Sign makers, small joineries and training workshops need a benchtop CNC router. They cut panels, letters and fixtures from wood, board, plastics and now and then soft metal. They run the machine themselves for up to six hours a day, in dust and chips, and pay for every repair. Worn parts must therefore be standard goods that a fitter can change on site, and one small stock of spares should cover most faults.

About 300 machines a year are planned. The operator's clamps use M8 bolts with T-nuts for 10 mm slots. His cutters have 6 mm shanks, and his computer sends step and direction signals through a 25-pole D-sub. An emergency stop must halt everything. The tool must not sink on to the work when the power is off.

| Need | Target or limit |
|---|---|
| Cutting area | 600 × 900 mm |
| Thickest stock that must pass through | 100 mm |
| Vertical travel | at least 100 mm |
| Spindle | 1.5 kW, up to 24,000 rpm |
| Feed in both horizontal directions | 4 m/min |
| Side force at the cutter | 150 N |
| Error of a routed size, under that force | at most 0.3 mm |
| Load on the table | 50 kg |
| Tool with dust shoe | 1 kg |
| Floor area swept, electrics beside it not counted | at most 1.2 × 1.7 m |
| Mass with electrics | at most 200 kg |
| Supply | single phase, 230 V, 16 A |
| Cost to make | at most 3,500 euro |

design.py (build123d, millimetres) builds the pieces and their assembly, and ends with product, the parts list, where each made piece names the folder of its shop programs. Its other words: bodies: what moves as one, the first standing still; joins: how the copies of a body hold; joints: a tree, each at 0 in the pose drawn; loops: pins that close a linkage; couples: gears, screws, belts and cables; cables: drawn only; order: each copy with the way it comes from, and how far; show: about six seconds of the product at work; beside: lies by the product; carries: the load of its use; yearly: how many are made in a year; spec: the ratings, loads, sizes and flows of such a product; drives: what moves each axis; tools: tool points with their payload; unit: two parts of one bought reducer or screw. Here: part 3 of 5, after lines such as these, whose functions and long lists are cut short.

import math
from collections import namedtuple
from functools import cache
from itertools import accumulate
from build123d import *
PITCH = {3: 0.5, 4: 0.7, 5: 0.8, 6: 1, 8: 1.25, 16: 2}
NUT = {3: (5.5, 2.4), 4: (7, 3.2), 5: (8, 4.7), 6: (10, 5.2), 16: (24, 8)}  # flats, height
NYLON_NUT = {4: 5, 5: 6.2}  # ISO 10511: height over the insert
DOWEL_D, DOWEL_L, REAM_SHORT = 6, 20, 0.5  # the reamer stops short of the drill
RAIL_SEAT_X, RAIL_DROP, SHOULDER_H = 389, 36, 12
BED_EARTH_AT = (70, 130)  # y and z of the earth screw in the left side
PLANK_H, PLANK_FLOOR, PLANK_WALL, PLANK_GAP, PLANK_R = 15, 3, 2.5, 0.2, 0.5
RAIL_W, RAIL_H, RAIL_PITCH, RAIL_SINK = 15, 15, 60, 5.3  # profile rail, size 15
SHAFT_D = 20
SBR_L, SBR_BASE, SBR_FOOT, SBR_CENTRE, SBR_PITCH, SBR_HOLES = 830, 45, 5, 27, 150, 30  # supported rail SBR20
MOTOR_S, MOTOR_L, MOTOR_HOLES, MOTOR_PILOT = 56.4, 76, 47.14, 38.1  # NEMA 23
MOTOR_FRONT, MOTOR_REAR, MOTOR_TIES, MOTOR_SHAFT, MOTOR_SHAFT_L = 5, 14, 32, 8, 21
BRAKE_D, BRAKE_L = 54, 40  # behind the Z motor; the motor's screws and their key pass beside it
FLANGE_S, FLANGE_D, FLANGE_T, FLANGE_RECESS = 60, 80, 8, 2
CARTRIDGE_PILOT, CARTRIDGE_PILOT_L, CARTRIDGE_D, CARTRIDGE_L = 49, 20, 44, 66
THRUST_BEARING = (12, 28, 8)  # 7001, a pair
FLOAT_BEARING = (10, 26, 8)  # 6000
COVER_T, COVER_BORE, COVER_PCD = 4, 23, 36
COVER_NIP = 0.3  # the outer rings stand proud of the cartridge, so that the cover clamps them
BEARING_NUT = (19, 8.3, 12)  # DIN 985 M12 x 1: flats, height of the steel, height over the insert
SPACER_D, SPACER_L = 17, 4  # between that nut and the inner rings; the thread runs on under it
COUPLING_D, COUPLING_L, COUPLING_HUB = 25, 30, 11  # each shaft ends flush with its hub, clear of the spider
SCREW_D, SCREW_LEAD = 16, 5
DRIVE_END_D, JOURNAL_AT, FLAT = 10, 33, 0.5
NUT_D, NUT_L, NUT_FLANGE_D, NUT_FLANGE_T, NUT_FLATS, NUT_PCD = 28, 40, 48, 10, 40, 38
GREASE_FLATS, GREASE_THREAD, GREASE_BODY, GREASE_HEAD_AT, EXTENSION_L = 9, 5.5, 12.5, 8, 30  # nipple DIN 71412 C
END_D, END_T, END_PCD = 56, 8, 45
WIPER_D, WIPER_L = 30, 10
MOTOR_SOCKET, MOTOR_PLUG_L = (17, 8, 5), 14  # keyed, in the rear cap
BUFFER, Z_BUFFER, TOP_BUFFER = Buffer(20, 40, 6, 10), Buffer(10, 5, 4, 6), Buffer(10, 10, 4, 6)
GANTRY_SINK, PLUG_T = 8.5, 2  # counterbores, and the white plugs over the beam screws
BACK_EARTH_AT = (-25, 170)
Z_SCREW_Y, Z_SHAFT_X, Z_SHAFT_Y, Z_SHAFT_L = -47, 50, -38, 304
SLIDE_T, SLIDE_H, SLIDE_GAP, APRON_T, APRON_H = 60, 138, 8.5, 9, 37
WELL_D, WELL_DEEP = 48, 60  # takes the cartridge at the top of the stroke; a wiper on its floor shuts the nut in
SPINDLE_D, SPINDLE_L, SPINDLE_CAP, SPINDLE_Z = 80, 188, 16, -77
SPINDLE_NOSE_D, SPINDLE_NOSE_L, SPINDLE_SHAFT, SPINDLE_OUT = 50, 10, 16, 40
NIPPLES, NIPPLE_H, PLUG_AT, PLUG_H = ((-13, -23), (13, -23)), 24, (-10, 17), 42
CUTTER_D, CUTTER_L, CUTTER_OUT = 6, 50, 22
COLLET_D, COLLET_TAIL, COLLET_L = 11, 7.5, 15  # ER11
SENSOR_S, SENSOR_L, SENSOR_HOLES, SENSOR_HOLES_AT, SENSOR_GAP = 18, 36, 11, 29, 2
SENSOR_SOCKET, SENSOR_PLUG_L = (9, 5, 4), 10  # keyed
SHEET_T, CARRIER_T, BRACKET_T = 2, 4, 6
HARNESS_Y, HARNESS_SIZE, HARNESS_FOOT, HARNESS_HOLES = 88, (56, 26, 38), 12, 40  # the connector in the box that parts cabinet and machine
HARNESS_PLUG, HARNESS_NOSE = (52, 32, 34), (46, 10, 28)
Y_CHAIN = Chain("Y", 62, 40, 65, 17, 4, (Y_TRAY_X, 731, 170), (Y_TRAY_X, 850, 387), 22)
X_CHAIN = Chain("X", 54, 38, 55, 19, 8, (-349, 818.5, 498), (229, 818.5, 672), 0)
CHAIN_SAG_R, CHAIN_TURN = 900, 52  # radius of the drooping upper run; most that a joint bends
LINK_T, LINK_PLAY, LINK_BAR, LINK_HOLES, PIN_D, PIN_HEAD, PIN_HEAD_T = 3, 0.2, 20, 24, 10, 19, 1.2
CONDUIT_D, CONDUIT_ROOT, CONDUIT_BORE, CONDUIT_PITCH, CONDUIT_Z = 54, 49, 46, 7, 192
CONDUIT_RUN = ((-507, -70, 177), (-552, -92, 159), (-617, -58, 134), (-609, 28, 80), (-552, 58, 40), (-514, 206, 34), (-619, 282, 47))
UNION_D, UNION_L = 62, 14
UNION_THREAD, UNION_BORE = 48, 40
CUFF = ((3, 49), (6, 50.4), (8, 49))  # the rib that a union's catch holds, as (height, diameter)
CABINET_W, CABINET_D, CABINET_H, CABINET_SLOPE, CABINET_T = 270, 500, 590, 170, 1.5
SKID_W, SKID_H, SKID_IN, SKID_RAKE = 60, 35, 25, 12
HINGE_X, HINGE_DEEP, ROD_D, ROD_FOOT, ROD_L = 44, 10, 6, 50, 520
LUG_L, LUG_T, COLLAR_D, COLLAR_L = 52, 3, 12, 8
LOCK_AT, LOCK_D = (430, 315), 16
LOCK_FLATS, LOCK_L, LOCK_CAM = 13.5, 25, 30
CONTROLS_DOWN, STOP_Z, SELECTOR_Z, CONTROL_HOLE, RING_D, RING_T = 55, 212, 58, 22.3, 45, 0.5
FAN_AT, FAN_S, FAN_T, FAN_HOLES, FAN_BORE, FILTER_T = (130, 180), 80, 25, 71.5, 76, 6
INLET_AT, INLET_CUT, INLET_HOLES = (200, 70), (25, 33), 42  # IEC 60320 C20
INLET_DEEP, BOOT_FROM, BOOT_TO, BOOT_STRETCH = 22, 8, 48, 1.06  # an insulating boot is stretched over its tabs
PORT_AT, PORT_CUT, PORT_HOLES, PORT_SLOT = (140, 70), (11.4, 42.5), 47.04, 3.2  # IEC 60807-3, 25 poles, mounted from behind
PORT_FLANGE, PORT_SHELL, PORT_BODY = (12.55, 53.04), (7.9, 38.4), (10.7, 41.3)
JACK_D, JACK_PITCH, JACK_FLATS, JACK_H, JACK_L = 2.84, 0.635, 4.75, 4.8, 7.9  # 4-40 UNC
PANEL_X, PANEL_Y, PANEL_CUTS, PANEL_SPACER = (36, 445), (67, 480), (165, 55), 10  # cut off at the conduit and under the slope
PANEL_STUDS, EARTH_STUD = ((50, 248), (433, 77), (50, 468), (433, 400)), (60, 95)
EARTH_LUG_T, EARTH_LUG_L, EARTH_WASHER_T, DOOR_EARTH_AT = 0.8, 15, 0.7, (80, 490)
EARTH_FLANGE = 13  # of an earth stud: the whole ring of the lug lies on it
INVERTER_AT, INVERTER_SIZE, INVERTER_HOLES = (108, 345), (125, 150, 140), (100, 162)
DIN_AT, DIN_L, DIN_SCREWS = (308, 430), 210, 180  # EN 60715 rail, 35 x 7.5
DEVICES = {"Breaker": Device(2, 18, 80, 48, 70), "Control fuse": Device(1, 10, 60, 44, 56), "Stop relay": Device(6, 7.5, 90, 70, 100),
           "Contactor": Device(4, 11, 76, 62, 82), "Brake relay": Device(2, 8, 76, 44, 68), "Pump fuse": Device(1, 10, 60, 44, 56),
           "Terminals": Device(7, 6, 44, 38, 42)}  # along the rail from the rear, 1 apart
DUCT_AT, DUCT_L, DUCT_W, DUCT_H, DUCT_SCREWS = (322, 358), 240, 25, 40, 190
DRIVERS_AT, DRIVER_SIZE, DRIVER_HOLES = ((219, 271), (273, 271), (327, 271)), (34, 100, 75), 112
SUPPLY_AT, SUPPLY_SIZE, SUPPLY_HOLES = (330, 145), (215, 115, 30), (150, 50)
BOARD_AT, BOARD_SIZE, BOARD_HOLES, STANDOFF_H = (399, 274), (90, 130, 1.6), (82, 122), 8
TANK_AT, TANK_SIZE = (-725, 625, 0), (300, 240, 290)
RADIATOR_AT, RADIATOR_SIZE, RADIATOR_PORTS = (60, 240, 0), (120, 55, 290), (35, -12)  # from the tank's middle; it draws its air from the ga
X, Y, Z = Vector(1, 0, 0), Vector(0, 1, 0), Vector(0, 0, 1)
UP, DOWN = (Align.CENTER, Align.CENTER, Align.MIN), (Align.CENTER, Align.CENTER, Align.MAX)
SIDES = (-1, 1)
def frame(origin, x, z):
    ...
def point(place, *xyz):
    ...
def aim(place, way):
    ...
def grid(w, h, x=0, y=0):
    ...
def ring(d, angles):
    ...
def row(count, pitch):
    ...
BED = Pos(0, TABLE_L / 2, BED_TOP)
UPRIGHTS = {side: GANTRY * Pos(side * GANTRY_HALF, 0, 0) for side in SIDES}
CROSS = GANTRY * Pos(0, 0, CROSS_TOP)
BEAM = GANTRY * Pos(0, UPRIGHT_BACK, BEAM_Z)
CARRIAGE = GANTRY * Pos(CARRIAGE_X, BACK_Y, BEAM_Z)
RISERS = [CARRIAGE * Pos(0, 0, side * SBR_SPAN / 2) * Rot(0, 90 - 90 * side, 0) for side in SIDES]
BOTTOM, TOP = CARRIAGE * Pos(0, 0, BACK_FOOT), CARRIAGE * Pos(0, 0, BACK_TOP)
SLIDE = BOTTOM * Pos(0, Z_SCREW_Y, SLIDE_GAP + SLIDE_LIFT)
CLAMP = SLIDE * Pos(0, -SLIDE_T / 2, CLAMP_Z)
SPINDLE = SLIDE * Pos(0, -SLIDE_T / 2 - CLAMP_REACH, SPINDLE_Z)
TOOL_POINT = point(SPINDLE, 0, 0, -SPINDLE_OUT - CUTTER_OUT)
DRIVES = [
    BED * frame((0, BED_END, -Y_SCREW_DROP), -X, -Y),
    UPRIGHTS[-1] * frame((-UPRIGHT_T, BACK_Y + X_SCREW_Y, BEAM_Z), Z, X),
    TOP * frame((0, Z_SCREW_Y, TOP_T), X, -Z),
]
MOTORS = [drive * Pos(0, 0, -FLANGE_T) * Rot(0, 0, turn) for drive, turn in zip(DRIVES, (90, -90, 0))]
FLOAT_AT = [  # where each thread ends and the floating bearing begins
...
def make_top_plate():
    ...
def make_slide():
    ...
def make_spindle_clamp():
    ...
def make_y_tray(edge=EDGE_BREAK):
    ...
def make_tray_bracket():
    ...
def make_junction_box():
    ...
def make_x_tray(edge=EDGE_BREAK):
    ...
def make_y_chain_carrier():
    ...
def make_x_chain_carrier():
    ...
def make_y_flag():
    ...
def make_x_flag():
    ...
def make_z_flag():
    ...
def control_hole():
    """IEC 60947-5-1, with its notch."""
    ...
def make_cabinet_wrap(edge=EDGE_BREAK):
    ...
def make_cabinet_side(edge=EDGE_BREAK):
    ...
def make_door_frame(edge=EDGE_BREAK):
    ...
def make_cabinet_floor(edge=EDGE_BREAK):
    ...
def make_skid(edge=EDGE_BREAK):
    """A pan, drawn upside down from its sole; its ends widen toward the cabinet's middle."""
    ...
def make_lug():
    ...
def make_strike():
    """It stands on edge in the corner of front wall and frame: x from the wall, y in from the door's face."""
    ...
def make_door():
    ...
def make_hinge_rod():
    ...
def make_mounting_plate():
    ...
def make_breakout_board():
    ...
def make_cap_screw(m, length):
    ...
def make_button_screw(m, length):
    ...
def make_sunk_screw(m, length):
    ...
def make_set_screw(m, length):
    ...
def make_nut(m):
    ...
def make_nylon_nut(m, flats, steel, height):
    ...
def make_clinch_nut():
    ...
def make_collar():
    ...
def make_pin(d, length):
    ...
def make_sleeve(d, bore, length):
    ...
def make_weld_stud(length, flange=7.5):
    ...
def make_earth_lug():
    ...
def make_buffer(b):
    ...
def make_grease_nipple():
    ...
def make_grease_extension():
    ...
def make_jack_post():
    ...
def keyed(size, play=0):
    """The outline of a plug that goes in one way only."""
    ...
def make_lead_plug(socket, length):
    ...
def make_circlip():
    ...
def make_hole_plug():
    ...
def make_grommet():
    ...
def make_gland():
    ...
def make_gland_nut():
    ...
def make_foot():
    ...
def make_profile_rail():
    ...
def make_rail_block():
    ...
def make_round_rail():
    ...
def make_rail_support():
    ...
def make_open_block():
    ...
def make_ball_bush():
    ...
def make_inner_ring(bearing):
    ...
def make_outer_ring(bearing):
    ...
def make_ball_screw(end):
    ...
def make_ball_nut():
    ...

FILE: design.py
@cache
def make_wiper():
    seat = FLOAT_BEARING[1]
    with BuildPart() as wiper:
        turned([(SCREW_D + 0.2, -WIPER_L), (WIPER_D - 4, -WIPER_L), (WIPER_D, 3 - WIPER_L), (WIPER_D, 0), (seat, 0), (seat, 3), (seat + 0.6, 3), (seat - 1, 6), (SCREW_D + 0.2, 6)])
    return wiper.part


def make_coupling():
    end, spider = COUPLING_AT + COUPLING_L, COUPLING_AT + COUPLING_HUB
    with BuildPart() as coupling:
        turned([(MOTOR_SHAFT, COUPLING_AT), (COUPLING_D, COUPLING_AT), (COUPLING_D, spider), (COUPLING_D - 1, spider), (COUPLING_D - 1, DRIVE_END_AT),
                (COUPLING_D, DRIVE_END_AT), (COUPLING_D, end), (DRIVE_END_D, end), (DRIVE_END_D, DRIVE_END_AT), (MOTOR_SHAFT, DRIVE_END_AT)])
        cut_holes(drilled(4, COUPLING_D / 2, -Y, [(0, COUPLING_D / 2, z) for z in SET_SCREWS_AT]))
    return coupling.part


def motor_block(top, length):
    """A length of the motor's body, with room for the screw heads in its corners."""
    with BuildSketch(Plane.XY.offset(top)) as section:
        Rectangle(MOTOR_S, MOTOR_S)
        with PolarLocations(MOTOR_HOLES / math.sqrt(2) + 5, 4, 45):
            SlotCenterToCenter(10, 9.6, mode=Mode.SUBTRACT)
    extrude(section.sketch, amount=-length)


@cache
def make_motor_caps():
    with BuildPart() as caps:
        Box(MOTOR_S, MOTOR_S, MOTOR_FRONT, align=DOWN)
        chamfer(caps.edges().filter_by(Axis.Z), 4)
        Cylinder(MOTOR_PILOT / 2, 1.6, align=UP)
        Cylinder(MOTOR_SHAFT / 2 + 0.1, 2 * MOTOR_FRONT - 2, mode=Mode.SUBTRACT)
        cut_holes(drilled(5.1, MOTOR_FRONT, -Z, MOTOR_POINTS))
        motor_block(MOTOR_REAR - MOTOR_L, MOTOR_REAR)
        with Locations((0, 0, -MOTOR_L)):
            Cylinder(6, 4, mode=Mode.SUBTRACT)  # the rear bearing's well
        for x, y in grid(MOTOR_TIES, MOTOR_TIES):  # the heads of the tie screws, sunk in the rear cap
            with Locations((x, y, -MOTOR_L)):
                Cylinder(3.2, 3, align=UP, mode=Mode.SUBTRACT)
            with Locations(frame((x, y, 3 - MOTOR_L), X, -Z)):
                Cylinder(2.7, 2.4, align=UP)
        extrude(CAP_SOCKET * keyed(MOTOR_SOCKET), amount=MOTOR_SOCKET[2], dir=Y, mode=Mode.SUBTRACT)
    return caps.part


def make_motor_stator():
    with BuildPart() as stator:
        motor_block(-MOTOR_FRONT, MOTOR_L - MOTOR_FRONT - MOTOR_REAR)
    return stator.part


def make_motor_brake():
    with BuildPart() as brake:
        with Locations((0, 0, -MOTOR_L)):
            Cylinder(BRAKE_D / 2, BRAKE_L, align=DOWN)
        fillet(brake.edges().group_by(Axis.Z)[0], 2)
    return brake.part


def make_motor_shaft():
    with BuildPart() as shaft:
        turned([(0, 1.2 - MOTOR_FRONT), (MOTOR_SHAFT, 1.2 - MOTOR_FRONT), (MOTOR_SHAFT, MOTOR_SHAFT_L - 0.5), (MOTOR_SHAFT - 1, MOTOR_SHAFT_L), (0, MOTOR_SHAFT_L)])
        with Locations((0, MOTOR_SHAFT / 2 - FLAT, MOTOR_SHAFT_L)):
            Box(MOTOR_SHAFT, 1, 15, align=(Align.CENTER, Align.MIN, Align.MAX), mode=Mode.SUBTRACT)
    return shaft.part


def make_spindle_case():
    top, cap, bore = SPINDLE_L, SPINDLE_L - SPINDLE_CAP, SPINDLE_SHAFT + 0.06
    with BuildPart() as case:
        turned([(bore, 0), (SPINDLE_D - 2, 0), (SPINDLE_D, 1), (SPINDLE_D, cap - 1), (SPINDLE_D - 2, cap), (SPINDLE_D, cap + 1), (SPINDLE_D, top - 2),
                (SPINDLE_D - 4, top), (0, top), (0, cap - 4), (bore, cap - 4), (bore, cap - 22), (34.6, cap - 22), (34.6, 44), (bore, 44)])
        for x, y in NIPPLES:
            with Locations((x, y, top)):
                Cylinder(5.5, NIPPLE_H, align=UP)
            with BuildSketch(Plane.XY.offset(top), Plane.XY.offset(top + NIPPLE_H - 12)):
                with Locations((x, y)):
                    RegularPolygon(6.5, 6, major_radius=False)
            extrude(amount=7)
        with Locations((0, 0, 30)):  # the water jacket, parted by a rib between inlet and outlet
            add(make_sleeve(SPINDLE_D - 6, SPINDLE_D - 14, cap - 26), mode=Mode.SUBTRACT)
        with Locations((0, -SPINDLE_D / 2 + 5, 30)):
            Box(4, 6, cap - 26, align=UP)
        for x, y in NIPPLES:
            with Locations((x, y, cap)):
                Cylinder(2.5, SPINDLE_CAP + NIPPLE_H, align=UP, mode=Mode.SUBTRACT)
                Box(5, 10, 4, align=(Align.CENTER, Align.MAX, Align.MIN), mode=Mode.SUBTRACT)
        with Locations((*PLUG_AT, top)):
            Cylinder(10, 8, align=UP)  # keyed socket, GX20
        with Locations(*[(x, y, top) for x, y in ring(64, (0, 55, 180))]):
            Cylinder(3.5, 3, align=DOWN, mode=Mode.SUBTRACT)  # the cap's screws
    return case.part


def make_spindle_nose():
    with BuildPart() as nose:
        turned([(SPINDLE_SHAFT + 0.4, 0), (SPINDLE_D - 8, 0), (SPINDLE_D - 8, -3), (SPINDLE_NOSE_D, -5), (SPINDLE_NOSE_D - 8, -SPINDLE_NOSE_L), (SPINDLE_SHAFT + 0.4, -SPINDLE_NOSE_L)])
    return nose.part


def make_spindle_rotor():
    cap, thread = SPINDLE_L - SPINDLE_CAP, 14 - SPINDLE_OUT
    with BuildPart() as rotor:
        turned([(0, cap - 5), (SPINDLE_SHAFT, cap - 5), (SPINDLE_SHAFT, cap - 22.2), (34, cap - 22.2), (34, 44.2), (SPINDLE_SHAFT, 44.2), (SPINDLE_SHAFT, thread),
                (14, thread), (14, 4 - SPINDLE_OUT), (COLLET_D, 4 - SPINDLE_OUT), (COLLET_TAIL, 2 + COLLET_L - SPINDLE_OUT),  # ER11 nose, M14 x 0.75
                (CUTTER_D + 1, 2 + COLLET_L - SPINDLE_OUT), (CUTTER_D + 1, 30 - SPINDLE_OUT), (0, 30 - SPINDLE_OUT)])
        with Locations(*[(x, 0, thread + 8) for x in row(2, 17)]):
            Box(4, SPINDLE_SHAFT, 7, mode=Mode.SUBTRACT)  # spanner flats
    return rotor.part


def make_collet_nut():
    with BuildPart() as nut:
        turned([(CUTTER_D + 0.4, 0), (15, 0), (17, 2), (17, 12), (14, 12), (14, 2), (CUTTER_D + 0.4, 2)])
        with BuildSketch(Plane.XY.offset(4)):
            RegularPolygon(8.6, 6, major_radius=False)
            Circle(7, mode=Mode.SUBTRACT)
        extrude(amount=8)
    return nut.part


def make_collet():
    with BuildPart() as collet:
        turned([(CUTTER_D, 0), (COLLET_D, 0), (COLLET_D, 2), (COLLET_TAIL, COLLET_L), (CUTTER_D, COLLET_L)])
        for turn, z in ((0, -3), (90, -3), (45, 3), (135, 3)):  # slit from both ends in turn
            with Locations((0, 0, z)):
                Box(2 * COLLET_D, 0.4, COLLET_L, rotation=(0, 0, turn), align=UP, mode=Mode.SUBTRACT)
    return collet.part


def make_cutter():
    with BuildPart() as cutter:
        Cylinder(CUTTER_D / 2, CUTTER_L, align=UP)
        with PolarLocations(CUTTER_D / 2 - 0.6, 2):  # two straight flutes, each with a raked edge
            Cylinder(1.8, CUTTER_OUT - 3, align=UP, mode=Mode.SUBTRACT)
    return cutter.part


def make_spindle_plug():
    with BuildPart() as plug:
        turned([(20, 0), (23, 0), (23, 10), (19, 10), (19, PLUG_H - 14), (14, PLUG_H - 10), (14, PLUG_H), (0, PLUG_H), (0, 7), (20, 7)])
        with Locations((0, 0, PLUG_H - 4)):
            Box(22, 8, 6)  # cable clamp
    return plug.part


@cache
def make_sensor(from_above=False):
    socket = END_SOCKET if from_above else TOP_SOCKET
    with BuildPart() as sensor:
        Box(SENSOR_S, SENSOR_L, SENSOR_S, align=(Align.CENTER, Align.MAX, Align.MIN))
        fillet(sensor.edges().filter_by(Axis.Y).group_by(Axis.Z)[-1], 0.6)
        cut_holes(clearance(3, SENSOR_S, Z, SENSOR_POINTS))
        extrude(socket * keyed(SENSOR_SOCKET), amount=SENSOR_SOCKET[2], dir=-aim(socket, Z), mode=Mode.SUBTRACT)
    return sensor.part


def harness_nose(play=0):
    w, _, h = HARNESS_NOSE
    return frame((0, 0, HARNESS_SIZE[2] / 2), X, -Y) * keyed((w, h), play)


def make_harness_socket():
    w, length, h = HARNESS_SIZE
    on_floor = (Align.CENTER, Align.MIN, Align.MIN)
    with BuildPart() as socket:
        Box(w, length, h, align=on_floor)
        fillet(socket.edges().filter_by(Axis.Y).group_by(Axis.Z)[-1], 3)
        Box(w, length + HARNESS_FOOT, 3, align=on_floor)
        cut_holes(HARNESS_FOOT_HOLES)
        extrude(harness_nose(), amount=HARNESS_NOSE[1], dir=Y, mode=Mode.SUBTRACT)
    return socket.part


def make_harness_plug():
    with BuildPart() as plug:
        with Locations((0, 0, HARNESS_SIZE[2] / 2)):
            Box(*HARNESS_PLUG, align=(Align.CENTER, Align.MAX, Align.CENTER))
        fillet(plug.edges().filter_by(Axis.Y), 3)
        extrude(harness_nose(0.2), amount=HARNESS_NOSE[1], dir=Y)
    return plug.part


# ================================================================ bought: chains and conduit
@cache
def make_link(c, end=None):
    """Outer cheeks round the pivot at the origin, inner cheeks round the next. An end piece has one pair of cheeks and a floor."""
    r, tip, inner = c.height / 2, 0.35 * c.height, c.width / 2 - 2 * LINK_T - LINK_PLAY
    with BuildPart() as link:
        for at, other, y in ((0, c.pitch, c.width / 2 - LINK_T), (c.pitch, 0, inner)):
            with BuildSketch(Plane.XZ.offset(y), Plane.XZ.offset(-y - LINK_T)):
                with Locations(((c.pitch + math.copysign(tip, at - other)) / 2, 0)):
                    Rectangle(c.pitch - tip, c.height)
                with Locations((other, 0)):
                    Circle(r + 2 * LINK_PLAY, mode=Mode.SUBTRACT)
                with Locations((at, 0)):
                    Circle(r)
                    Circle(PIN_D / 2 + (0 if at else LINK_PLAY / 2), mode=Mode.SUBTRACT)
            extrude(amount=LINK_T)
        with Locations(*[(c.pitch / 2, side * (inner + LINK_T), 0) for side in SIDES]):
            Box(c.pitch - c.height - 1, LINK_T, c.height)
        with Locations(*[(c.pitch / 2, 0, side * (r - LINK_T / 2)) for side in SIDES[:1 if end else 2]]):
            Box(LINK_BAR, 2 * inner, LINK_T)
        if end:
            way = 1 if end == "fixed" else -1
            split(bisect_by=Plane(((c.pitch - way * LINK_BAR) / 2, 0, 0), z_dir=X * way))
            cut_holes(clearance(4, LINK_T, Z, link_points(c)))
    return link.part


@cache
def make_link_pins(c):
    with BuildPart() as pins:
        with Locations(*[frame((0, side * c.width / 2, 0), X, Y * side) for side in SIDES]):
            Cylinder(PIN_HEAD / 2, PIN_HEAD_T, align=UP)
            Cylinder(PIN_D / 2, 2 * LINK_T + LINK_PLAY, align=DOWN)
    return pins.part


def conduit_path():
    ends = [point(union, 0, 0, UNION_L) for union in UNIONS]
    run = [ends[0], *map(Vector, CONDUIT_RUN), ends[1]]
    lengths = [0, *accumulate((b - a).length for a, b in zip(run, run[1:]))]
    return Edge.make_spline(run, [aim(UNIONS[0], Z), -aim(UNIONS[1], Z)], parameters=lengths, scale=False)


def make_conduit():
    path = conduit_path()
    count = 2 * round(path.length / CONDUIT_PITCH)
    stations = [Plane(path @ 0, z_dir=path % 0)]
    for i in range(1, count + 1):
        way, across = path % (i / count), stations[-1].x_dir
        stations.append(Plane(path @ (i / count), across - way * across.dot(way), way))
    cuffs = [[(end.offset(way * (UNION_L - z)), d) for z, d in CUFF] for end, way in ((stations[0], -1), (stations[-1], 1))]
    outside = [*cuffs[0], *[(at, CONDUIT_D if i % 2 else CONDUIT_ROOT) for i, at in enumerate(stations)], *cuffs[1][::-1]]
    inside = [(at, CONDUIT_BORE) for at in (cuffs[0][0][0], *stations[:-1:4], stations[-1], cuffs[1][0][0])]
    hoops = [Edge.make_circle(d / 2, at) for at, d in outside + inside[::-1]]
    with BuildPart() as conduit:
        add(Solid(Shell([Face.make_surface_from_curves(a, b) for a, b in zip(hoops, hoops[1:] + hoops[:1])])))
    return conduit.part


def make_union():
    with BuildPart() as union:
        turned([(UNION_BORE, -10), (UNION_THREAD, -10), (UNION_THREAD, 0), (UNION_D - 4, 0), (UNION_D - 4, UNION_L - 1), (CONDUIT_ROOT, UNION_L - 1),
                *[(d, z) for z, d in reversed(CUFF)], (UNION_BORE, CUFF[0][0])])
        with BuildSketch():
            RegularPolygon(UNION_D / 2 - 1, 8, major_radius=False)
            Circle(CONDUIT_D / 2, mode=Mode.SUBTRACT)
        extrude(amount=UNION_L - 4)
    return union.part


def make_ring_nut(d, thread, height):
    with BuildPart() as nut:
        Cylinder(d / 2, height, align=DOWN)
        with PolarLocations(d / 2, 12):
            Cylinder(1.3, height, align=DOWN, mode=Mode.SUBTRACT)
        Cylinder(thread / 2, height, align=DOWN, mode=Mode.SUBTRACT)
    return nut.part


# ================================================================ bought: in and on the cabinet
def make_yellow_ring():
    with BuildPart() as legend:
        with BuildSketch():
            Circle(RING_D / 2)
            add(control_hole(), mode=Mode.SUBTRACT)
        extrude(amount=-RING_T)
    return legend.part


def make_stop_body():
    with BuildPart() as body:
        turned([(0, -13), (22, -13), (22, 0), (29.5, 0), (29.5, 10), (27.5, 11), (18.3, 11), (18.3, 5), (0, 5)])
    return body.part


def make_stop_head():
    with BuildPart() as head:
        with Locations((0, 0, 30)):
            Cylinder(20, 14, align=DOWN)
        fillet(head.edges().group_by(Axis.Z)[-1], 6)
        with Locations((0, 0, 10.2)):
            Cylinder(9, 6, align=UP)
    return head.part


def make_selector_body():
    with BuildPart() as body:
        turned([(0, -13), (22, -13), (22, 0), (30, 0), (30, 7.5), (27, 9), (23.3, 9), (23.3, 2), (0, 2)])
        with Locations((0, 11.5, 0)):
            Box(3, 2.4, 1.6, align=DOWN)  # sits in the hole's notch
    return body.part


def make_selector_handle():
    with BuildPart() as handle:
        with Locations((0, 0, 2)):
            Cylinder(11.5, 7.5, align=UP)
        with BuildSketch(Plane.XY.offset(9.3)):
            RectangleRounded(8, 27, 3.5, rotation=-10)
        extrude(amount=15.7, taper=3)
    return handle.part


@cache
def make_contacts(count):
    with BuildPart() as contacts:
        with Locations((0, 0, -13)):
            Box(29.5, 29.5, 6, align=DOWN)
        with Locations(*[(x, 0, -19) for x in row(count, 10)]):
            Box(9.7, 38, 28, align=DOWN)
        with Locations(*[(x, y, -47) for x in row(count, 10) for y in row(2, 28)]):
            Cylinder(3.2, 2, align=UP, mode=Mode.SUBTRACT)  # screw terminals
    return contacts.part


def make_lock_barrel():
    with BuildPart() as barrel:
        Cylinder(LOCK_D / 2, LOCK_L, align=DOWN)
        Box(LOCK_D, LOCK_FLATS, 2 * LOCK_L, mode=Mode.INTERSECT)
        turned([(0, 0), (19, 0), (19, 1.2), (17.4, 2), (0, 2)])
        Cylinder(5.55, 3 * LOCK_L, mode=Mode.SUBTRACT)
    return barrel.part


def make_lock_plug():
    with BuildPart() as plug:
        with Locations((0, 0, 2)):
            Cylinder(5.5, LOCK_L + 2.2, align=DOWN)
            Box(2.3, 6.8, 16, align=DOWN, mode=Mode.SUBTRACT)
        with BuildSketch(Plane.XY.offset(-LOCK_L - 0.2)):
            with Locations((0, (LOCK_CAM - 6.5) / 2)):  # the cam stands up: unlocked
                SlotOverall(LOCK_CAM + 6.5, 13, rotation=90)
        extrude(amount=-2)
        hexagon(7, -LOCK_L - 5.7, 3.5)
    return plug.part


def make_lock_nut():
    with BuildPart() as nut:
        hexagon(19, -2.5, 2.5)
        Cylinder(LOCK_D / 2 + 0.05, 6, mode=Mode.SUBTRACT)
    return nut.part


def make_fan_frame():
    with BuildPart() as fan:
        with BuildSketch():
            RectangleRounded(FAN_S, FAN_S, 3.5)
            Circle(FAN_BORE / 2, mode=Mode.SUBTRACT)
            with GridLocations(FAN_HOLES, FAN_HOLES, 2, 2):
                Circle(2.15, mode=Mode.SUBTRACT)
        extrude(amount=-FAN_T)
        with BuildSketch(Plane.XY.offset(-FAN_T)):
            Circle(17.5)
            Rectangle(FAN_S, 4)
            Rectangle(4, FAN_S)
        extrude(amount=3)
        with Locations((0, 0, -FAN_T)):
            Cylinder(4, FAN_T - 8, align=UP)
    return fan.part


def make_fan_rotor():
    with BuildPart() as rotor:
        with Locations((0, 0, -1)):
            Cylinder(17.5, FAN_T - 4.2, align=DOWN)
        with Locations(*[Rot(0, 0, 360 / 7 * i) * Pos(26, 0, -11) * Rot(45, 0, 0) for i in range(7)]):
            Box(21, 20, 1)
        with Locations((0, 0, -FAN_T)):
            Cylinder(4.05, FAN_T - 7.9, align=UP, mode=Mode.SUBTRACT)
    return rotor.part


def make_fan_filter():
    with BuildPart() as guard:
        with BuildSketch():
            RectangleRounded(FAN_S + 4, FAN_S + 4, 5)
            with GridLocations(FAN_HOLES, FAN_HOLES, 2, 2):
                Circle(2.15, mode=Mode.SUBTRACT)
            with GridLocations(7, 1, 9, 1):
                Rectangle(5, 60, mode=Mode.SUBTRACT)
        extrude(amount=FILTER_T)
    return guard.part

def make_mains_inlet():
    w, h = INLET_CUT
    with BuildPart() as inlet:
        with BuildSketch():
            RectangleRounded(w + 4, INLET_HOLES + 9, 3)
            with GridLocations(1, INLET_HOLES, 1, 2):
                Circle(1.6, mode=Mode.SUBTRACT)
        extrude(amount=2)
        with BuildSketch():
            RectangleRounded(w - 0.4, h - 0.4, 2)
        extrude(amount=-INLET_DEEP)
        with BuildSketch(Plane.XY.offset(2)):
            RectangleRounded(w - 3, h - 3, 1.5)
            with Locations((-4, -6.5), (-4, 6.5), (4, 0)):
                Circle(1.25, mode=Mode.SUBTRACT)
        extrude(amount=2 - INLET_DEEP, mode=Mode.SUBTRACT)
    return inlet.part


def make_inlet_boot():
    w, h = INLET_CUT
    with BuildPart() as boot:
        with BuildSketch(Plane.XY.offset(-BOOT_FROM)):
            RectangleRounded(w + 2, h + 2, 3.2)
        extrude(amount=BOOT_FROM - BOOT_TO)
        with BuildSketch():
            RectangleRounded((w - 0.4) / BOOT_STRETCH, (h - 0.4) / BOOT_STRETCH, 2)
        extrude(amount=1.2 - BOOT_TO, mode=Mode.SUBTRACT)
        Cylinder(5.5, BOOT_TO, align=DOWN, mode=Mode.SUBTRACT)
    return boot.part


def make_data_socket():
    """Its flange lies on z = 0 and has a riveted nut behind each ear."""
    ears = [(0, y) for y in row(2, PORT_HOLES)]
    with BuildPart() as socket:
        with BuildSketch():
            RectangleRounded(*PORT_FLANGE, 1)
        extrude(amount=-1)
        with BuildSketch():
            RectangleRounded(*PORT_BODY, 2)
        extrude(amount=-10)
        with BuildSketch() as shell:
            Trapezoid(PORT_SHELL[1], PORT_SHELL[0], 80, rotation=90)
            fillet(shell.vertices(), 2)
            with Locations(*[(x, y) for x, count in ((1.42, 13), (-1.42, 12)) for y in row(count, 2.77)]):
                Circle(0.5, mode=Mode.SUBTRACT)
        extrude(amount=6)
        with Locations(*ears):
            Cylinder(2.5, 4, align=DOWN)
            Hole(JACK_D / 2)
    return socket.part


def make_din_rail():
    half = [(13.5, 0), (13.5, 6.5), (17.5, 6.5), (17.5, 7.5), (12.5, 7.5), (12.5, 1)]
    with BuildPart() as rail:
        with BuildSketch(Plane.YZ):
            Polygon(*half, *[(-y, z) for y, z in reversed(half)], align=None)
        extrude(amount=DIN_L / 2, both=True)
        cut_holes(clearance(4, 1, Z, [(x, 0) for x in row(2, DIN_SCREWS)]))
    return rail.part


def make_rail_device(poles, pitch, height, shoulder, nose):
    """A breaker, fuse holder, relay, contactor or row of terminals that hooks behind the lips of a 35 mm rail."""
    with BuildPart() as device:
        with Locations((0, 0, 4)):
            Box(poles * pitch, height, shoulder, align=UP)
            Box(poles * pitch, height / 2, nose, align=UP)
            Box(poles * pitch, 30, 3.5, align=UP, mode=Mode.SUBTRACT)
        with Locations((0, 0, 6.5)):
            Box(poles * pitch, 35, 1, align=UP, mode=Mode.SUBTRACT)
        with Locations(*[(x, y, 4 + shoulder) for x in row(poles, pitch) for y in row(2, 0.75 * height)]):
            Cylinder(pitch / 4, 4, align=DOWN, mode=Mode.SUBTRACT)  # screw terminals
    return device.part


def make_duct():
    with BuildPart() as duct:
        Box(DUCT_L, DUCT_W, DUCT_H, align=UP)
        with Locations((0, 0, 1.5)):
            Box(DUCT_L, DUCT_W - 3, DUCT_H, align=UP, mode=Mode.SUBTRACT)
        with Locations(*[(x, 0, 8) for x in row(DUCT_L // 15 - 1, 15)]):
            Box(8, DUCT_W, DUCT_H, align=UP, mode=Mode.SUBTRACT)
        cut_holes(clearance(4, 1.5, Z, [(x, 0) for x in row(2, DUCT_SCREWS)]))
    return duct.part


def make_duct_lid():
    with BuildPart() as lid:
        with Locations((0, 0, 1.5)):
            Box(DUCT_L, DUCT_W + 2.4, 6, align=DOWN)
        Box(DUCT_L, DUCT_W, 6, align=DOWN, mode=Mode.SUBTRACT)
    return lid.part


def make_inverter():
    w, h, deep = INVERTER_SIZE
    with BuildPart() as inverter:
        Box(w, INVERTER_HOLES[1] + 10, 3, align=UP)
        Box(w, h, deep, align=UP)
        with Locations(*[(x, 0, 6) for x in row(11, 10)]):
            Box(7, h, 40, align=UP, mode=Mode.SUBTRACT)  # heat sink
        with Locations((0, 25, deep)):
            Box(65, 75, 6, align=UP)  # keypad
        with Locations((0, -h / 2, deep - 15)):
            Box(w - 16, 20, 30, align=DOWN, mode=Mode.SUBTRACT)  # the wires enter here
        cut_holes(clearance(4, 3, Z, grid(*INVERTER_HOLES)))
    return inverter.part


@cache
def make_driver():
    w, h, deep = DRIVER_SIZE
    with BuildPart() as driver:
        Box(w, DRIVER_HOLES + 10, 3, align=UP)
        Box(w, h, deep, align=UP)
        with Locations(*[(-w / 2, 0, z) for z in range(10, deep, 10)]):
            Box(14, h, 6, mode=Mode.SUBTRACT)  # heat sink
        with Locations(*[(w / 4, y, deep) for y in row(2, 55)]):
            Box(10, 32, 11, align=UP)  # plug-in terminals: signals above, motor and supply below
        cut_holes(clearance(4, 3, Z, [(0, y) for y in row(2, DRIVER_HOLES)]))
    return driver.part


def make_power_supply():
    length, w, h = SUPPLY_SIZE
    with BuildPart() as supply:
        Box(length, w, h, align=UP)
        with Locations(*[(length / 2, y, h - 2) for y in row(9, 9.5)]):
            Box(32, 8, 11, align=DOWN, mode=Mode.SUBTRACT)  # screw terminals under their cover
        with Locations(*[(x, 0, h) for x in row(12, 12)]):
            Box(4, 80, 2, align=DOWN, mode=Mode.SUBTRACT)  # vents
        with Locations(*grid(*SUPPLY_HOLES)):
            Cylinder(2, 4, align=UP, mode=Mode.SUBTRACT)
    return supply.part


def make_coolant_unit():
    length, w, h = TANK_SIZE
    with BuildPart() as tank:
        with BuildSketch():
            RectangleRounded(length, w, 20)
        extrude(amount=h)
        with BuildSketch(Plane.XY.offset(3)):
            RectangleRounded(length - 6, w - 6, 17)
        extrude(amount=h - 6, mode=Mode.SUBTRACT)
        with Locations((-60, 0, h)):
            Cylinder(30, 14, align=UP)  # filler cap
        with Locations((60, -20, 3)):
            Box(50, 45, 55, align=UP)  # submerged pump
        with Locations((60, -20, 10)):
            Cylinder(5, h + 10, align=UP)
            Cylinder(2.5, h + 10, align=UP, mode=Mode.SUBTRACT)
            Box(60, 5, 5, align=UP, mode=Mode.SUBTRACT)
        with Locations((60, 20, h - 3)):
            Cylinder(5, 23, align=UP)
            Cylinder(2.5, 23, align=UP, mode=Mode.SUBTRACT)
    return tank.part


def make_radiator():
    """Upright on its foot, with both nipples on top; the fans blow away from the tank."""
    w, deep, h = RADIATOR_SIZE
    x, y = RADIATOR_PORTS
    with BuildPart() as radiator:
        Box(w + 20, 3 * deep, 4, align=UP)
        Box(w, deep, h, align=UP)
        with Locations(*[(0, -deep / 2, z) for z in range(40, h - 30, 10)]):
            Box(w - 16, 8, 4, mode=Mode.SUBTRACT)  # fins
        with Locations(*[frame((0, deep / 2, z), X, Y) for z in (84, 208)]):
            Cylinder(55, 20, align=DOWN, mode=Mode.SUBTRACT)
            Cylinder(20, 20, align=DOWN)
            with Locations(*[(bar, 0) for bar in row(11, 10)]):
                Box(2, 112, 2, align=DOWN)  # finger guard
        with Locations(*[(side * x, y, h) for side in SIDES]):
            Cylinder(5, 20, align=UP)
        with Locations(*[(side * x, y, 20) for side in SIDES]):
            Cylinder(2.5, h, align=UP, mode=Mode.SUBTRACT)
        with Locations((0, y, 20)):
            Box(2 * x, 5, 5, align=UP, mode=Mode.SUBTRACT)
    return radiator.part


# ================================================================ the lie of the chains
def solve(f, low, high):
    for _ in range(40):
        middle = (low + high) / 2
        low, high = (middle, high) if f(middle) < 0 else (low, middle)
    return low


def chain_pivots(c, moved=0):
    """The pivots from the fixed end: along the tray, round the bend, up the drooping run and back to the moving end."""
    end, _, rise = seen_from(chain_frame(c), Pos(), [c.moving])[0]
    droop = math.radians(c.droop)
    bend = (rise - CHAIN_SAG_R * (1 - math.cos(droop))) / (1 + math.cos(droop))

    def at(straight, s):
        turn = min(max(s - straight, 0) / bend, math.pi - droop)
        past = max(s - straight - bend * turn, 0)
        sag = min(past / CHAIN_SAG_R, droop)
        return (min(s, straight) + bend * math.sin(turn) + CHAIN_SAG_R * (math.sin(droop - sag) - math.sin(droop)) - past + CHAIN_SAG_R * sag,
                bend * (1 - math.cos(turn)) + CHAIN_SAG_R * (math.cos(droop - sag) - math.cos(droop)))

    def lay(straight):
        run = [0]
        for _ in range(c.links):
            last = at(straight, run[-1])
            run.append(solve(lambda s: math.dist(at(straight, s), last) - c.pitch, run[-1], run[-1] + 2 * c.pitch))
        return [at(straight, s) for s in run]

    return lay(solve(lambda straight: lay(straight)[-1][0] - end - moved, 0, c.links * c.pitch))


def headings(pivots):
    return [(math.degrees(math.atan2(b[1] - a[1], b[0] - a[0])) + 90) % 360 - 90 for a, b in zip(pivots, pivots[1:])]


def chain_bends(c, moved=0):
    ways = [0, *headings(chain_pivots(c, moved))]
    return [b - a for a, b in zip(ways, ways[1:])]


CHAINS = (Y_CHAIN, X_CHAIN)
PIVOTS = {c: chain_pivots(c) for c in CHAINS}
LINKS = {c: [chain_frame(c) * Pos(u, 0, v) * Rot(0, -a, 0) for (u, v), a in zip(PIVOTS[c], headings(PIVOTS[c]))] for c in CHAINS}
PINS = {c: [chain_frame(c) * Pos(u, 0, v) for u, v in PIVOTS[c]] for c in CHAINS}

# ================================================================ where the small parts stand
FLIP = Rot(180, 0, 0)
DOWELS = [
    *[seat for side in SIDES for holes in UPRIGHT_DOWELS[side] for seat in seats(UPRIGHTS[side], holes, -DOWEL_L / 2)],
    *[seat for holes in BACK_DOWELS for seat in seats(CARRIAGE, holes, -DOWEL_L / 2)]]
SET_SCREWS = [drive * frame((0, d / 2 - FLAT + 8, z), X, Y) for drive in DRIVES for d, z in zip((MOTOR_SHAFT, DRIVE_END_D), SET_SCREWS_AT)]
*STUDS, CABINET_STUD = [CABINET * Pos(x, y, CABINET_T) for x, y in (*PANEL_STUDS, EARTH_STUD)]
INLET_SEATS, PORT_SEATS = [[place * Pos(0, y, 0) for y in row(2, holes)] for place, holes in ((INLET, INLET_HOLES), (PORT, PORT_HOLES))]
FAN_SEATS = [FAN * Pos(x, y, 0) for x, y in grid(FAN_HOLES, FAN_HOLES)]
DIN = ON_PANEL * Pos(DIN_AT)
DEVICE_PLACES = {name: ON_PANEL * Pos(x, DIN_AT[1], 0) for name, x in DEVICE_X.items()}
BUFFERS = [*[seat for stop in Y_STOPS for holes in Y_BUFFER_TAPS for seat in seats(stop, holes)], *seats(UPRIGHTS[-1], UPRIGHT_BUFFER_TAP), *seats(RISERS[0], RISER_BUFFER_TAP)]
GREASE_NIPPLES = [port * Pos(0, 0, count * EXTENSION_L) * Rot(0, 0, turn) for port, count, turn in zip(GREASE_PORTS, EXTENSIONS, (0, 180, 90))]
EARTH_STACK = EARTH_LUG_T + EARTH_WASHER_T
BEAM_EARTH = BEAM * frame(BEAM_EARTH_TAP.points[0], -X, Y)
EARTH_LUGS = {  # the supply's earth lies under a nut of its own, below the lug that leads it on
    "supply": CABINET_STUD * Pos(0, 0, 1) * Rot(0, 0, 90), "cabinet": CABINET_STUD * Pos(0, 0, 1 + EARTH_STACK + NUT[6][1]) * Rot(0, 0, 45),
    "door": DOOR_STUD * Pos(0, 0, 1), "tray": TRAY_STUD * Pos(0, 0, 1), "bed": frame((-RAIL_SEAT_X, *BED_EARTH_AT), -Z, -X),
    "carriage": CARRIAGE * frame((BACK_EARTH_AT[0], 0, BACK_EARTH_AT[1]), Z, Y), "beam out": BEAM_EARTH * Pos(0, 0, EARTH_LUG_T) * Rot(0, 0, 30), "beam in": BEAM_EARTH * Rot(0, 0, -30)}
EARTH_TOPS = [lug * Pos(0, 0, EARTH_STACK) for name, lug in EARTH_LUGS.items() if name != "beam in"]  # four nuts, then three screws
CLINCH_SETS = [(Y_TRAY, Y_TRAY_NUTS), (X_TRAY, X_TRAY_NUTS), (BOX, BOX_NUTS), (PANEL, PANEL_NUTS), (Y_TRAY, HARNESS_NUTS)]

if __name__ == "__main__":
    cap, button = make_cap_screw, make_button_screw
    assembly = Compound(children=[
        BED * make_bed(),  # Bed-1
        *[place * make_foot() for place in FEET],  # Foot
        *[place * Pos(0, 0, PAD_Z - NUT[16][1]) * make_nut(16) for place in FEET],  # Foot nut
        *[place * make_profile_rail() for place in Y_RAILS],  # Y rail
        *[place * cap(4, 16) for holes in BED_RAIL_TAPS for place in seats(BED, holes, RAIL_H - RAIL_SINK)],  # Y rail screw
        Y_CAP * make_end_cap(),  # End cap-1
        *[place * cap(5, 16) for place in seats(Y_CAP, CAP_HOLES)],  # End cap screw
        *[place * make_inner_plank() for place in INNER_PLANKS],  # Inner plank
        *[place * make_wide_plank() for place in WIDE_PLANKS],  # Wide plank
        *[place * make_edge_plank() for place in EDGE_PLANKS],  # Edge plank
        *[place * button(5, 12) for place in seats(BED, BED_PLANK_TAPS, PLANK_FLOOR)],  # Plank screw
        *[place * make_sunk_screw(4, 12) for place in seats(BED, BED_EDGE_TAPS, PLANK_FLOOR)],  # Edge plank screw
        *[place * Pos(0, 0, PLANK_H) * make_inner_facing() for place in INNER_PLANKS],  # Inner facing
        *[place * Pos(0, 0, PLANK_H) * make_wide_facing() for place in WIDE_PLANKS],  # Wide facing

        *[place * make_rail_block() for place in Y_BLOCKS],  # Y block
        *[place * make_y_shim() for place in SHIMS],  # Y shim
        UPRIGHTS[-1] * make_left_upright(),  # Left upright-1
        UPRIGHTS[1] * make_right_upright(),  # Right upright-1
        CROSS * make_cross_member(),  # Cross member-1
        *[place * make_y_stop() for place in Y_STOPS],  # Y stop
        *[place * cap(6, 30) for place in seats(CROSS, CROSS_STOP_HOLES)],  # Y stop screw
        *[place * make_buffer(BUFFER) for place in BUFFERS],  # Buffer
        BEAM * make_beam(),  # Beam-1
        *[place * make_pin(DOWEL_D, DOWEL_L) for place in DOWELS],  # Dowel
        *[place * cap(4, 16) for side in SIDES for place in seats(UPRIGHTS[side], UPRIGHT_BLOCK_HOLES[side])],  # Y block screw
        *[place * cap(8, 30) for side in SIDES for place in seats(UPRIGHTS[side], UPRIGHT_CROSS_HOLES[side])],  # Cross member screw
        *[place * cap(6, 30) for side in SIDES for place in seats(UPRIGHTS[side], UPRIGHT_BEAM_HOLES[side])],  # Beam screw
        *[place * make_hole_plug() for side in SIDES for place in seats(UPRIGHTS[side], UPRIGHT_BEAM_HOLES[side], GANTRY_SINK)],  # Hole plug
        NUTS[0] * make_y_nut_housing(),  # Y nut housing-1
        NUTS[1] * make_x_nut_housing(),  # X nut housing-1
        *[place * cap(5, 20) for place in seats(CROSS, CROSS_HOUSING_HOLES) + seats(CARRIAGE, BACK_HOUSING_HOLES)],  # Housing screw
        *[place * make_round_rail() for place in X_RAILS],  # X rail
        *[place * make_rail_support() for place in X_RAILS],  # X rail support
        *[place * cap(5, 16) for holes in BEAM_RAIL_TAPS for place in seats(BEAM, holes, SBR_FOOT)],  # X rail screw
        X_END * make_end_housing(),  # End housing-1
        *[place * cap(4, 16) for place in seats(X_END, END_HOLES)],  # End housing screw
        X_END * Pos(0, 0, -END_T) * make_wiper(),  # Wiper-1

        *[place * make_open_block() for place in X_BLOCKS],  # X block
        *[place * make_riser() for place in RISERS],  # Riser
        *[place * cap(6, 20) for riser in RISERS for place in seats(riser, RISER_BLOCK_HOLES)],  # X block screw
        CARRIAGE * make_back_plate(),  # Back plate-1
        *[place * cap(8, 25) for place in seats(CARRIAGE, BACK_RISER_HOLES)],  # Back plate screw
        BOTTOM * make_bottom_plate(),  # Bottom plate-1
        TOP * make_top_plate(),  # Top plate-1
        *[place * cap(6, 30) for place in seats(BOTTOM, BOTTOM_SCREW_HOLES) + seats(TOP, TOP_SCREW_HOLES)],  # Plate screw
        *[place * make_buffer(Z_BUFFER) for place in seats(BOTTOM, BOTTOM_BUFFER_TAPS)],  # Z buffer
        *[place * make_buffer(TOP_BUFFER) for place in seats(TOP, TOP_BUFFER_TAPS)],  # Top buffer
        *[BOTTOM * Pos(side * Z_SHAFT_X, Z_SHAFT_Y, -SHAFT_SEAT) * make_pin(SHAFT_D, Z_SHAFT_L) for side in SIDES],  # Z shaft
        *[place * make_set_screw(5, 10) for plate, sets in ((BOTTOM, BOTTOM_SET_TAPS), (TOP, TOP_SET_TAPS)) for holes in sets for place in seats(plate, holes)],  # Shaft set screw

        SLIDE * make_slide(),  # Slide-1
        SLIDE * Pos(0, 0, SLIDE_H - WELL_DEEP) * FLIP * make_wiper(),  # Wiper-2
        *[place * make_ball_bush() for place in BUSHES],  # Ball bush
        *[place * make_set_screw(4, 4) for holes in SLIDE_SET_TAPS for place in seats(SLIDE, holes)],  # Bush set screw
        CLAMP * make_spindle_clamp(),  # Spindle clamp-1
        *[place * cap(8, 25) for place in seats(CLAMP, CLAMP_BASE_HOLES)],  # Clamp screw
        *[place * cap(6, 25) for place in seats(CLAMP, CLAMP_EAR_HOLES)],  # Pinch screw
        SPINDLE * make_spindle_case(),  # Spindle case-1
        SPINDLE * make_spindle_nose(),  # Spindle nose-1
        SPINDLE * make_spindle_rotor(),  # Spindle rotor-1
        SPINDLE * Pos(0, 0, -SPINDLE_OUT) * make_collet_nut(),  # Collet nut-1
        SPINDLE * Pos(0, 0, 2 - SPINDLE_OUT) * make_collet(),  # Collet-1
        Pos(TOOL_POINT) * make_cutter(),  # Cutter-1
        SPINDLE * Pos(*PLUG_AT, SPINDLE_L + 1) * make_spindle_plug(),  # Spindle plug-1

        DRIVES[0] * make_ball_screw(FLOAT_AT[0]),  # Y ball screw-1
        DRIVES[1] * make_ball_screw(FLOAT_AT[1]),  # X ball screw-1
        DRIVES[2] * make_ball_screw(FLOAT_AT[2]),  # Z ball screw-1
        BALL_NUTS[0] * make_ball_nut(),  # Y ball nut-1
        BALL_NUTS[1] * make_ball_nut(),  # X ball nut-1
        BALL_NUTS[2] * make_ball_nut(),  # Z ball nut-1
        *[nut * Pos(x, y, -NUT_FLANGE_T) * FLIP * cap(5, 20) for nut in NUTS for x, y in NUT_POINTS],  # Ball nut screw
        *[port * Pos(0, 0, i * EXTENSION_L) * make_grease_extension() for port, count in zip(GREASE_PORTS, EXTENSIONS) for i in range(count)],  # Grease extension
        *[place * make_grease_nipple() for place in GREASE_NIPPLES],  # Grease nipple
        *[place * make_cartridge() for place in DRIVES],  # Cartridge
        *[place * Pos(0, 0, THRUST_AT + i * THRUST_BEARING[2]) * make_outer_ring(THRUST_BEARING) for place in DRIVES for i in (0, 1)],  # Thrust bearing outer
        *[place * Pos(0, 0, THRUST_AT + i * THRUST_BEARING[2]) * make_inner_ring(THRUST_BEARING) for place in DRIVES for i in (0, 1)],  # Thrust bearing inner
        *[place * Pos(0, 0, CARTRIDGE_L) * make_bearing_cover() for place in DRIVES],  # Bearing cover
        *[place * make_sunk_screw(3, 10) for drive in DRIVES for place in seats(drive, CARTRIDGE_TAPS, COVER_NIP + COVER_T)],  # Cover screw
        *[place * Pos(0, 0, THRUST_AT - SPACER_L) * make_sleeve(SPACER_D, THRUST_BEARING[0] + 0.1, SPACER_L) for place in DRIVES],  # Bearing spacer
        *[place * Pos(0, 0, THRUST_AT - SPACER_L) * FLIP * make_nylon_nut(12, *BEARING_NUT) for place in DRIVES],  # Bearing nut
        *[place * make_outer_ring(FLOAT_BEARING) for place in FLOATS],  # Floating bearing outer
        *[place * make_inner_ring(FLOAT_BEARING) for place in FLOATS],  # Floating bearing inner
        *[place * Pos(0, 0, FLOAT_BEARING[2]) * make_circlip() for place in FLOATS],  # Circlip
        *[place * make_coupling() for place in DRIVES],  # Coupling
        *[place * make_set_screw(4, 8) for place in SET_SCREWS],  # Coupling set screw
        *[place * make_motor_caps() for place in MOTORS[:2]],  # Motor caps
        *[place * make_motor_stator() for place in MOTORS[:2]],  # Motor stator
        *[place * CAP_SOCKET * make_lead_plug(MOTOR_SOCKET, MOTOR_PLUG_L) for place in MOTORS[:2]],  # Motor plug
        *[place * Pos(0, 0, -FLANGE_T) * make_motor_shaft() for place in DRIVES[:2]],  # Motor shaft
        MOTORS[2] * make_motor_caps(),  # Z motor caps-1
        MOTORS[2] * make_motor_stator(),  # Z motor stator-1
        MOTORS[2] * CAP_SOCKET * make_lead_plug(MOTOR_SOCKET, MOTOR_PLUG_L),  # Z motor plug-1
        DRIVES[2] * Pos(0, 0, -FLANGE_T) * make_motor_shaft(),  # Z motor shaft-1
        MOTORS[2] * make_motor_brake(),  # Z motor brake-1
        *[place * Pos(x, y, -MOTOR_FRONT) * FLIP * cap(5, 25) for place in MOTORS for x, y in MOTOR_POINTS],  # Motor screw

        SENSORS[0] * make_sensor(from_above=True),  # Y home switch-1
        SENSOR_SOCKETS[0] * make_lead_plug(SENSOR_SOCKET, SENSOR_PLUG_L),  # Y switch plug-1
        *[place * make_sensor() for place in SENSORS[1:]],  # Home switch
        *[place * make_lead_plug(SENSOR_SOCKET, SENSOR_PLUG_L) for place in SENSOR_SOCKETS[1:]],  # Switch plug
        *[place * Pos(x, y, SENSOR_S) * cap(3, 25) for place in SENSORS for x, y in SENSOR_POINTS],  # Switch screw
        Y_FLAG * make_y_flag(),  # Y flag-1
        X_FLAG * make_x_flag(),  # X flag-1
        Z_FLAG * make_z_flag(),  # Z flag-1
        *[place * cap(4, 8) for place in seats(Y_FLAG, Y_FLAG_HOLES) + seats(X_FLAG, X_FLAG_HOLES) + seats(Z_FLAG, Z_FLAG_HOLES)],  # Flag screw
        *[place * make_tray_bracket() for place in BRACKETS],  # Tray bracket
        *[place * cap(6, 16) for bracket in BRACKETS for place in seats(bracket, BRACKET_HOLES)],  # Bracket screw
        Y_TRAY * make_y_tray(),  # Y tray-1
        *[place * FLIP * make_pin(5, 16) for place in seats(Y_TRAY, Y_TRAY_STUDS)],  # Tray stud
        TRAY_STUD * make_weld_stud(10, EARTH_FLANGE),  # Tray earth stud-1
        HARNESS * make_harness_socket(),  # Harness socket-1
        HARNESS * make_harness_plug(),  # Harness plug-1
        *[place * cap(4, 8) for place in seats(HARNESS, HARNESS_FOOT_HOLES)],  # Harness screw
        *[place * make_nylon_nut(5, *NUT[5], NYLON_NUT[5]) for bracket in BRACKETS for place in seats(bracket, BRACKET_STUD_HOLES)],  # Tray nut
        *[place * make_grommet() for place in seats(Y_TRAY, Y_TRAY_GROMMETS)],  # Tray grommet
        *[place * FLIP * make_clinch_nut() for sheet, holes in CLINCH_SETS for place in seats(sheet, holes, -SHEET_T)],  # Clinch nut
        BOX * make_junction_box(),  # Junction box-1
        *[place * button(4, 8) for place in seats(Y_TRAY, Y_TRAY_BOX_HOLES)],  # Box screw
        X_TRAY * make_x_tray(),  # X tray-1
        Y_CARRIER * make_y_chain_carrier(),  # Y chain carrier-1
        X_CARRIER * make_x_chain_carrier(),  # X chain carrier-1
        *[place * button(5, 12) for place in seats(X_TRAY, X_TRAY_HOLES) + seats(Y_CARRIER, Y_CARRIER_HOLES) + seats(X_CARRIER, X_CARRIER_HOLES)],  # Carrier screw
        end_links(Y_CHAIN)[0] * make_link(Y_CHAIN, "fixed"),  # Y chain anchor-1
        end_links(Y_CHAIN)[1] * make_link(Y_CHAIN, "moving"),  # Y chain end-1
        *[place * make_link(Y_CHAIN) for place in LINKS[Y_CHAIN]],  # Y chain link
        *[place * make_link_pins(Y_CHAIN) for place in PINS[Y_CHAIN]],  # Y chain pins
        end_links(X_CHAIN)[0] * make_link(X_CHAIN, "fixed"),  # X chain anchor-1
        end_links(X_CHAIN)[1] * make_link(X_CHAIN, "moving"),  # X chain end-1
        *[place * make_link(X_CHAIN) for place in LINKS[X_CHAIN]],  # X chain link
        *[place * make_link_pins(X_CHAIN) for place in PINS[X_CHAIN]],  # X chain pins

        *[place * Pos(x, y, z + LINK_T) * button(4, 8) for c in CHAINS for place in end_links(c) for x, y, z in link_points(c)],  # Chain screw
        *[place * make_union() for place in UNIONS],  # Conduit union
        *[place * Pos(0, 0, -t) * make_ring_nut(UNION_D - 4, UNION_THREAD, 7) for place, t in zip(UNIONS, (SHEET_T, CABINET_T))],  # Union nut
        Pos() * make_conduit(),  # Conduit-1

        CABINET * make_cabinet_wrap(),  # Cabinet wrap-1
        CABINET * make_cabinet_side(),  # Cabinet side-1
        DOOR * make_door_frame(),  # Door frame-1
        CABINET * Pos(0, SKID_H, 0) * make_cabinet_floor(),  # Cabinet floor-1
        *[CABINET * frame((x, 0, CABINET_W / 2), way, -Y) * make_skid() for x, way in ((SKID_IN, X), (CABINET_D - SKID_IN, -X))],  # Skid
        *[place * make_lug() for place in LUGS],  # Lug
        STRIKE * make_strike(),  # Strike-1
        *[place * make_weld_stud(20) for place in STUDS],  # Weld stud
        CABINET_STUD * make_weld_stud(20, EARTH_FLANGE),  # Cabinet earth stud-1
        DOOR * make_door(),  # Door-1
        DOOR_STUD * make_weld_stud(10, EARTH_FLANGE),  # Door stud-1
        HINGE * Pos(0, 0, ROD_FOOT) * make_hinge_rod(),  # Hinge rod-1
        HINGE * Pos(0, 0, COLLAR_Y) * make_collar(),  # Hinge collar-1
        HINGE * frame((ROD_D / 2 + 4, 0, COLLAR_Y + COLLAR_L / 2), Y, X) * make_set_screw(4, 4),  # Collar set screw-1
        LOCK * make_lock_barrel(),  # Lock barrel-1
        LOCK * make_lock_plug(),  # Lock plug-1
        LOCK * Pos(0, 0, -CABINET_T) * make_lock_nut(),  # Lock nut-1
        *[place * make_yellow_ring() for place in (STOP, SELECTOR)],  # Yellow ring
        STOP * make_stop_body(),  # Stop body-1
        STOP * make_stop_head(),  # Stop head-1
        STOP * Pos(0, 0, -RING_T - CABINET_T) * make_ring_nut(29, 22, 6),  # Stop nut-1
        STOP * make_contacts(2),  # Stop contacts-1
        SELECTOR * make_selector_body(),  # Selector body-1
        SELECTOR * make_selector_handle(),  # Selector handle-1
        SELECTOR * Pos(0, 0, -RING_T - CABINET_T) * make_ring_nut(29, 22, 6),  # Selector nut-1
        SELECTOR * make_contacts(3),  # Selector contacts-1
        FAN * Pos(0, 0, -CABINET_T) * make_fan_frame(),  # Fan frame-1
        FAN * Pos(0, 0, -CABINET_T) * make_fan_rotor(),  # Fan rotor-1
        FAN * make_fan_filter(),  # Fan guard-1
        *[place * Pos(0, 0, FILTER_T) * cap(4, 40) for place in FAN_SEATS],  # Fan screw
        *[place * Pos(0, 0, -CABINET_T - FAN_T) * FLIP * make_nylon_nut(4, *NUT[4], NYLON_NUT[4]) for place in FAN_SEATS],  # Fan nut
        INLET * make_mains_inlet(),  # Mains inlet-1
        INLET * make_inlet_boot(),  # Inlet boot-1
        *[place * Pos(0, 0, 2) * cap(3, 8) for place in INLET_SEATS],  # Socket screw
        *[place * Pos(0, 0, -CABINET_T) * FLIP * make_nut(3) for place in INLET_SEATS],  # Socket nut
        PORT * Pos(0, 0, -CABINET_T) * make_data_socket(),  # Data socket-1
        *[place * make_jack_post() for place in PORT_SEATS],  # Jack post
        PUMP_LEAD * make_gland(),  # Lead gland-1
        PUMP_LEAD * Pos(0, 0, -CABINET_T) * FLIP * make_gland_nut(),  # Gland nut-1
        *[place * Pos(0, 0, 1) * make_sleeve(12, 6.4, PANEL_SPACER) for place in STUDS],  # Stud spacer
        PANEL * make_mounting_plate(),  # Mounting plate-1
        *[place * make_nut(6) for place in [*[ON_PANEL * Pos(at) for at in PANEL_STUDS], *EARTH_TOPS[:4]]],  # Stud nut
        *[place * make_earth_lug() for place in EARTH_LUGS.values()],  # Earth lug
        *[place * FLIP * make_sleeve(11, 6.4, EARTH_WASHER_T) for place in EARTH_TOPS],  # Earth lock washer
        *[place * cap(6, 12) for place in EARTH_TOPS[4:]],  # Earth screw
        DIN * make_din_rail(),  # Mounting rail-1
        DEVICE_PLACES["Breaker"] * make_rail_device(*DEVICES["Breaker"]),  # Breaker-1
        DEVICE_PLACES["Control fuse"] * make_rail_device(*DEVICES["Control fuse"]),  # Control fuse-1
        DEVICE_PLACES["Stop relay"] * make_rail_device(*DEVICES["Stop relay"]),  # Stop relay-1
        DEVICE_PLACES["Contactor"] * make_rail_device(*DEVICES["Contactor"]),  # Contactor-1
        DEVICE_PLACES["Brake relay"] * make_rail_device(*DEVICES["Brake relay"]),  # Brake relay-1
        DEVICE_PLACES["Pump fuse"] * make_rail_device(*DEVICES["Pump fuse"]),  # Pump fuse-1
        DEVICE_PLACES["Terminals"] * make_rail_device(*DEVICES["Terminals"]),  # Terminals-1
        ON_PANEL * Pos(DUCT_AT) * make_duct(),  # Wire duct-1
        ON_PANEL * Pos(*DUCT_AT, DUCT_H) * make_duct_lid(),  # Duct lid-1
        ON_PANEL * Pos(INVERTER_AT) * make_inverter(),  # Inverter-1
        *[ON_PANEL * Pos(at) * make_driver() for at in DRIVERS_AT],  # Stepper driver
        *[ON_PANEL * Pos(x, y, 3) * cap(4, 8) for x, y in INVERTER_POINTS + DRIVER_POINTS],  # Panel screw
        *[ON_PANEL * Pos(x, y, t) * cap(4, 6) for points, t in ((DIN_POINTS, 1), (DUCT_POINTS, 1.5)) for x, y in points],  # Short panel screw
        ON_PANEL * Pos(SUPPLY_AT) * make_power_supply(),  # Power supply-1
        *[place * cap(4, 5) for place in seats(PANEL, PANEL_SUPPLY_HOLES)],  # Supply screw
        *[PANEL * Pos(at) * make_sleeve(4.2, 3, STANDOFF_H) for at in grid(*BOARD_HOLES, *BOARD_AT)],  # Standoff
        PANEL * Pos(*BOARD_AT, STANDOFF_H) * make_breakout_board(),  # Breakout board-1
        *[PANEL * Pos(x, y, STANDOFF_H + BOARD_SIZE[2]) * cap(3, 8) for x, y in grid(*BOARD_HOLES, *BOARD_AT)],  # Board screw
        TANK * make_coolant_unit(),  # Coolant unit-1
        RADIATOR * make_radiator(),  # Radiator-1
    ])


# ================================================================ the product
def of(name, *numbers):
    return [f"{name}-{n}" for n in numbers]


def some(name, count, batch=0):
    """The copies of one batch of "count"."""
    return of(name, *range(batch * count + 1, batch * count + count + 1))


def one(*names):
    return [f"{name}-1" for name in names]


def made(name, material, finish):
    return {name: {"folder": name.lower().replace(" ", "_"), "material": material, "finish": finish}}


def bought(name, what, material, finish, grams, *threads, **more):
    return {name: {"bought": what, "material": material, "finish": finish, "grams": grams, **({"threads": list(threads)} if threads else {}), **more}}


def standard(what, *names, finish="blackened steel"):
    return {name: {"bought": what, "finish": finish} for name in names}


def thread(male, d, pitch, start, end, at=(0, 0)):
    return {"male": male, "d": d, "pitch": pitch, "from": [*at, start], "to": [*at, end]}


def taps(m, points, top, depth):
    return [thread(False, m, PITCH[m], top, top - depth, at) for at in points]


def xyz(v):
    return [round(c, 3) for c in v]


IRON, ALU, PROFILE = "cast iron", "aluminium 6061-T6", "aluminium 6063-T6"
STEEL, SHEET, GALVANISED = "mild steel S235", "steel DC01", "galvanised steel DX51D"
BLACK, WHITE, ANODISED, ZINC, YELLOW_ZINC = "black paint", "white paint", "black anodised", "zinc steel", "#c8a951 zinc"
MOTOR = "NEMA stepper motor 23, 56 x 76, D shaft 8, 1.9 N m, with its plug"
Z_MOTOR = f"NEMA stepper motor 23, 56 x {MOTOR_L + BRAKE_L}, D shaft 8, 1.9 N m, with spring-applied brake 1 N m, 24 V 10 W, and its plug"
SPINDLE_UNIT = "water-cooled spindle motor 80 mm, 1.5 kW, 220 V 400 Hz, 24000 rpm, ER11"
X_RAIL_UNIT = f"supported round rail SBR20, {SBR_L} long"
STOP_UNIT = "low emergency stop button 22 mm, 40 mm head, twist release, 2 NC, 240 V 3 A"
SELECTOR_UNIT = "selector switch 22 mm with metal bezel, off - on - start, spring return from start, 3 NO (two for on, one for start), 240 V 3 A"
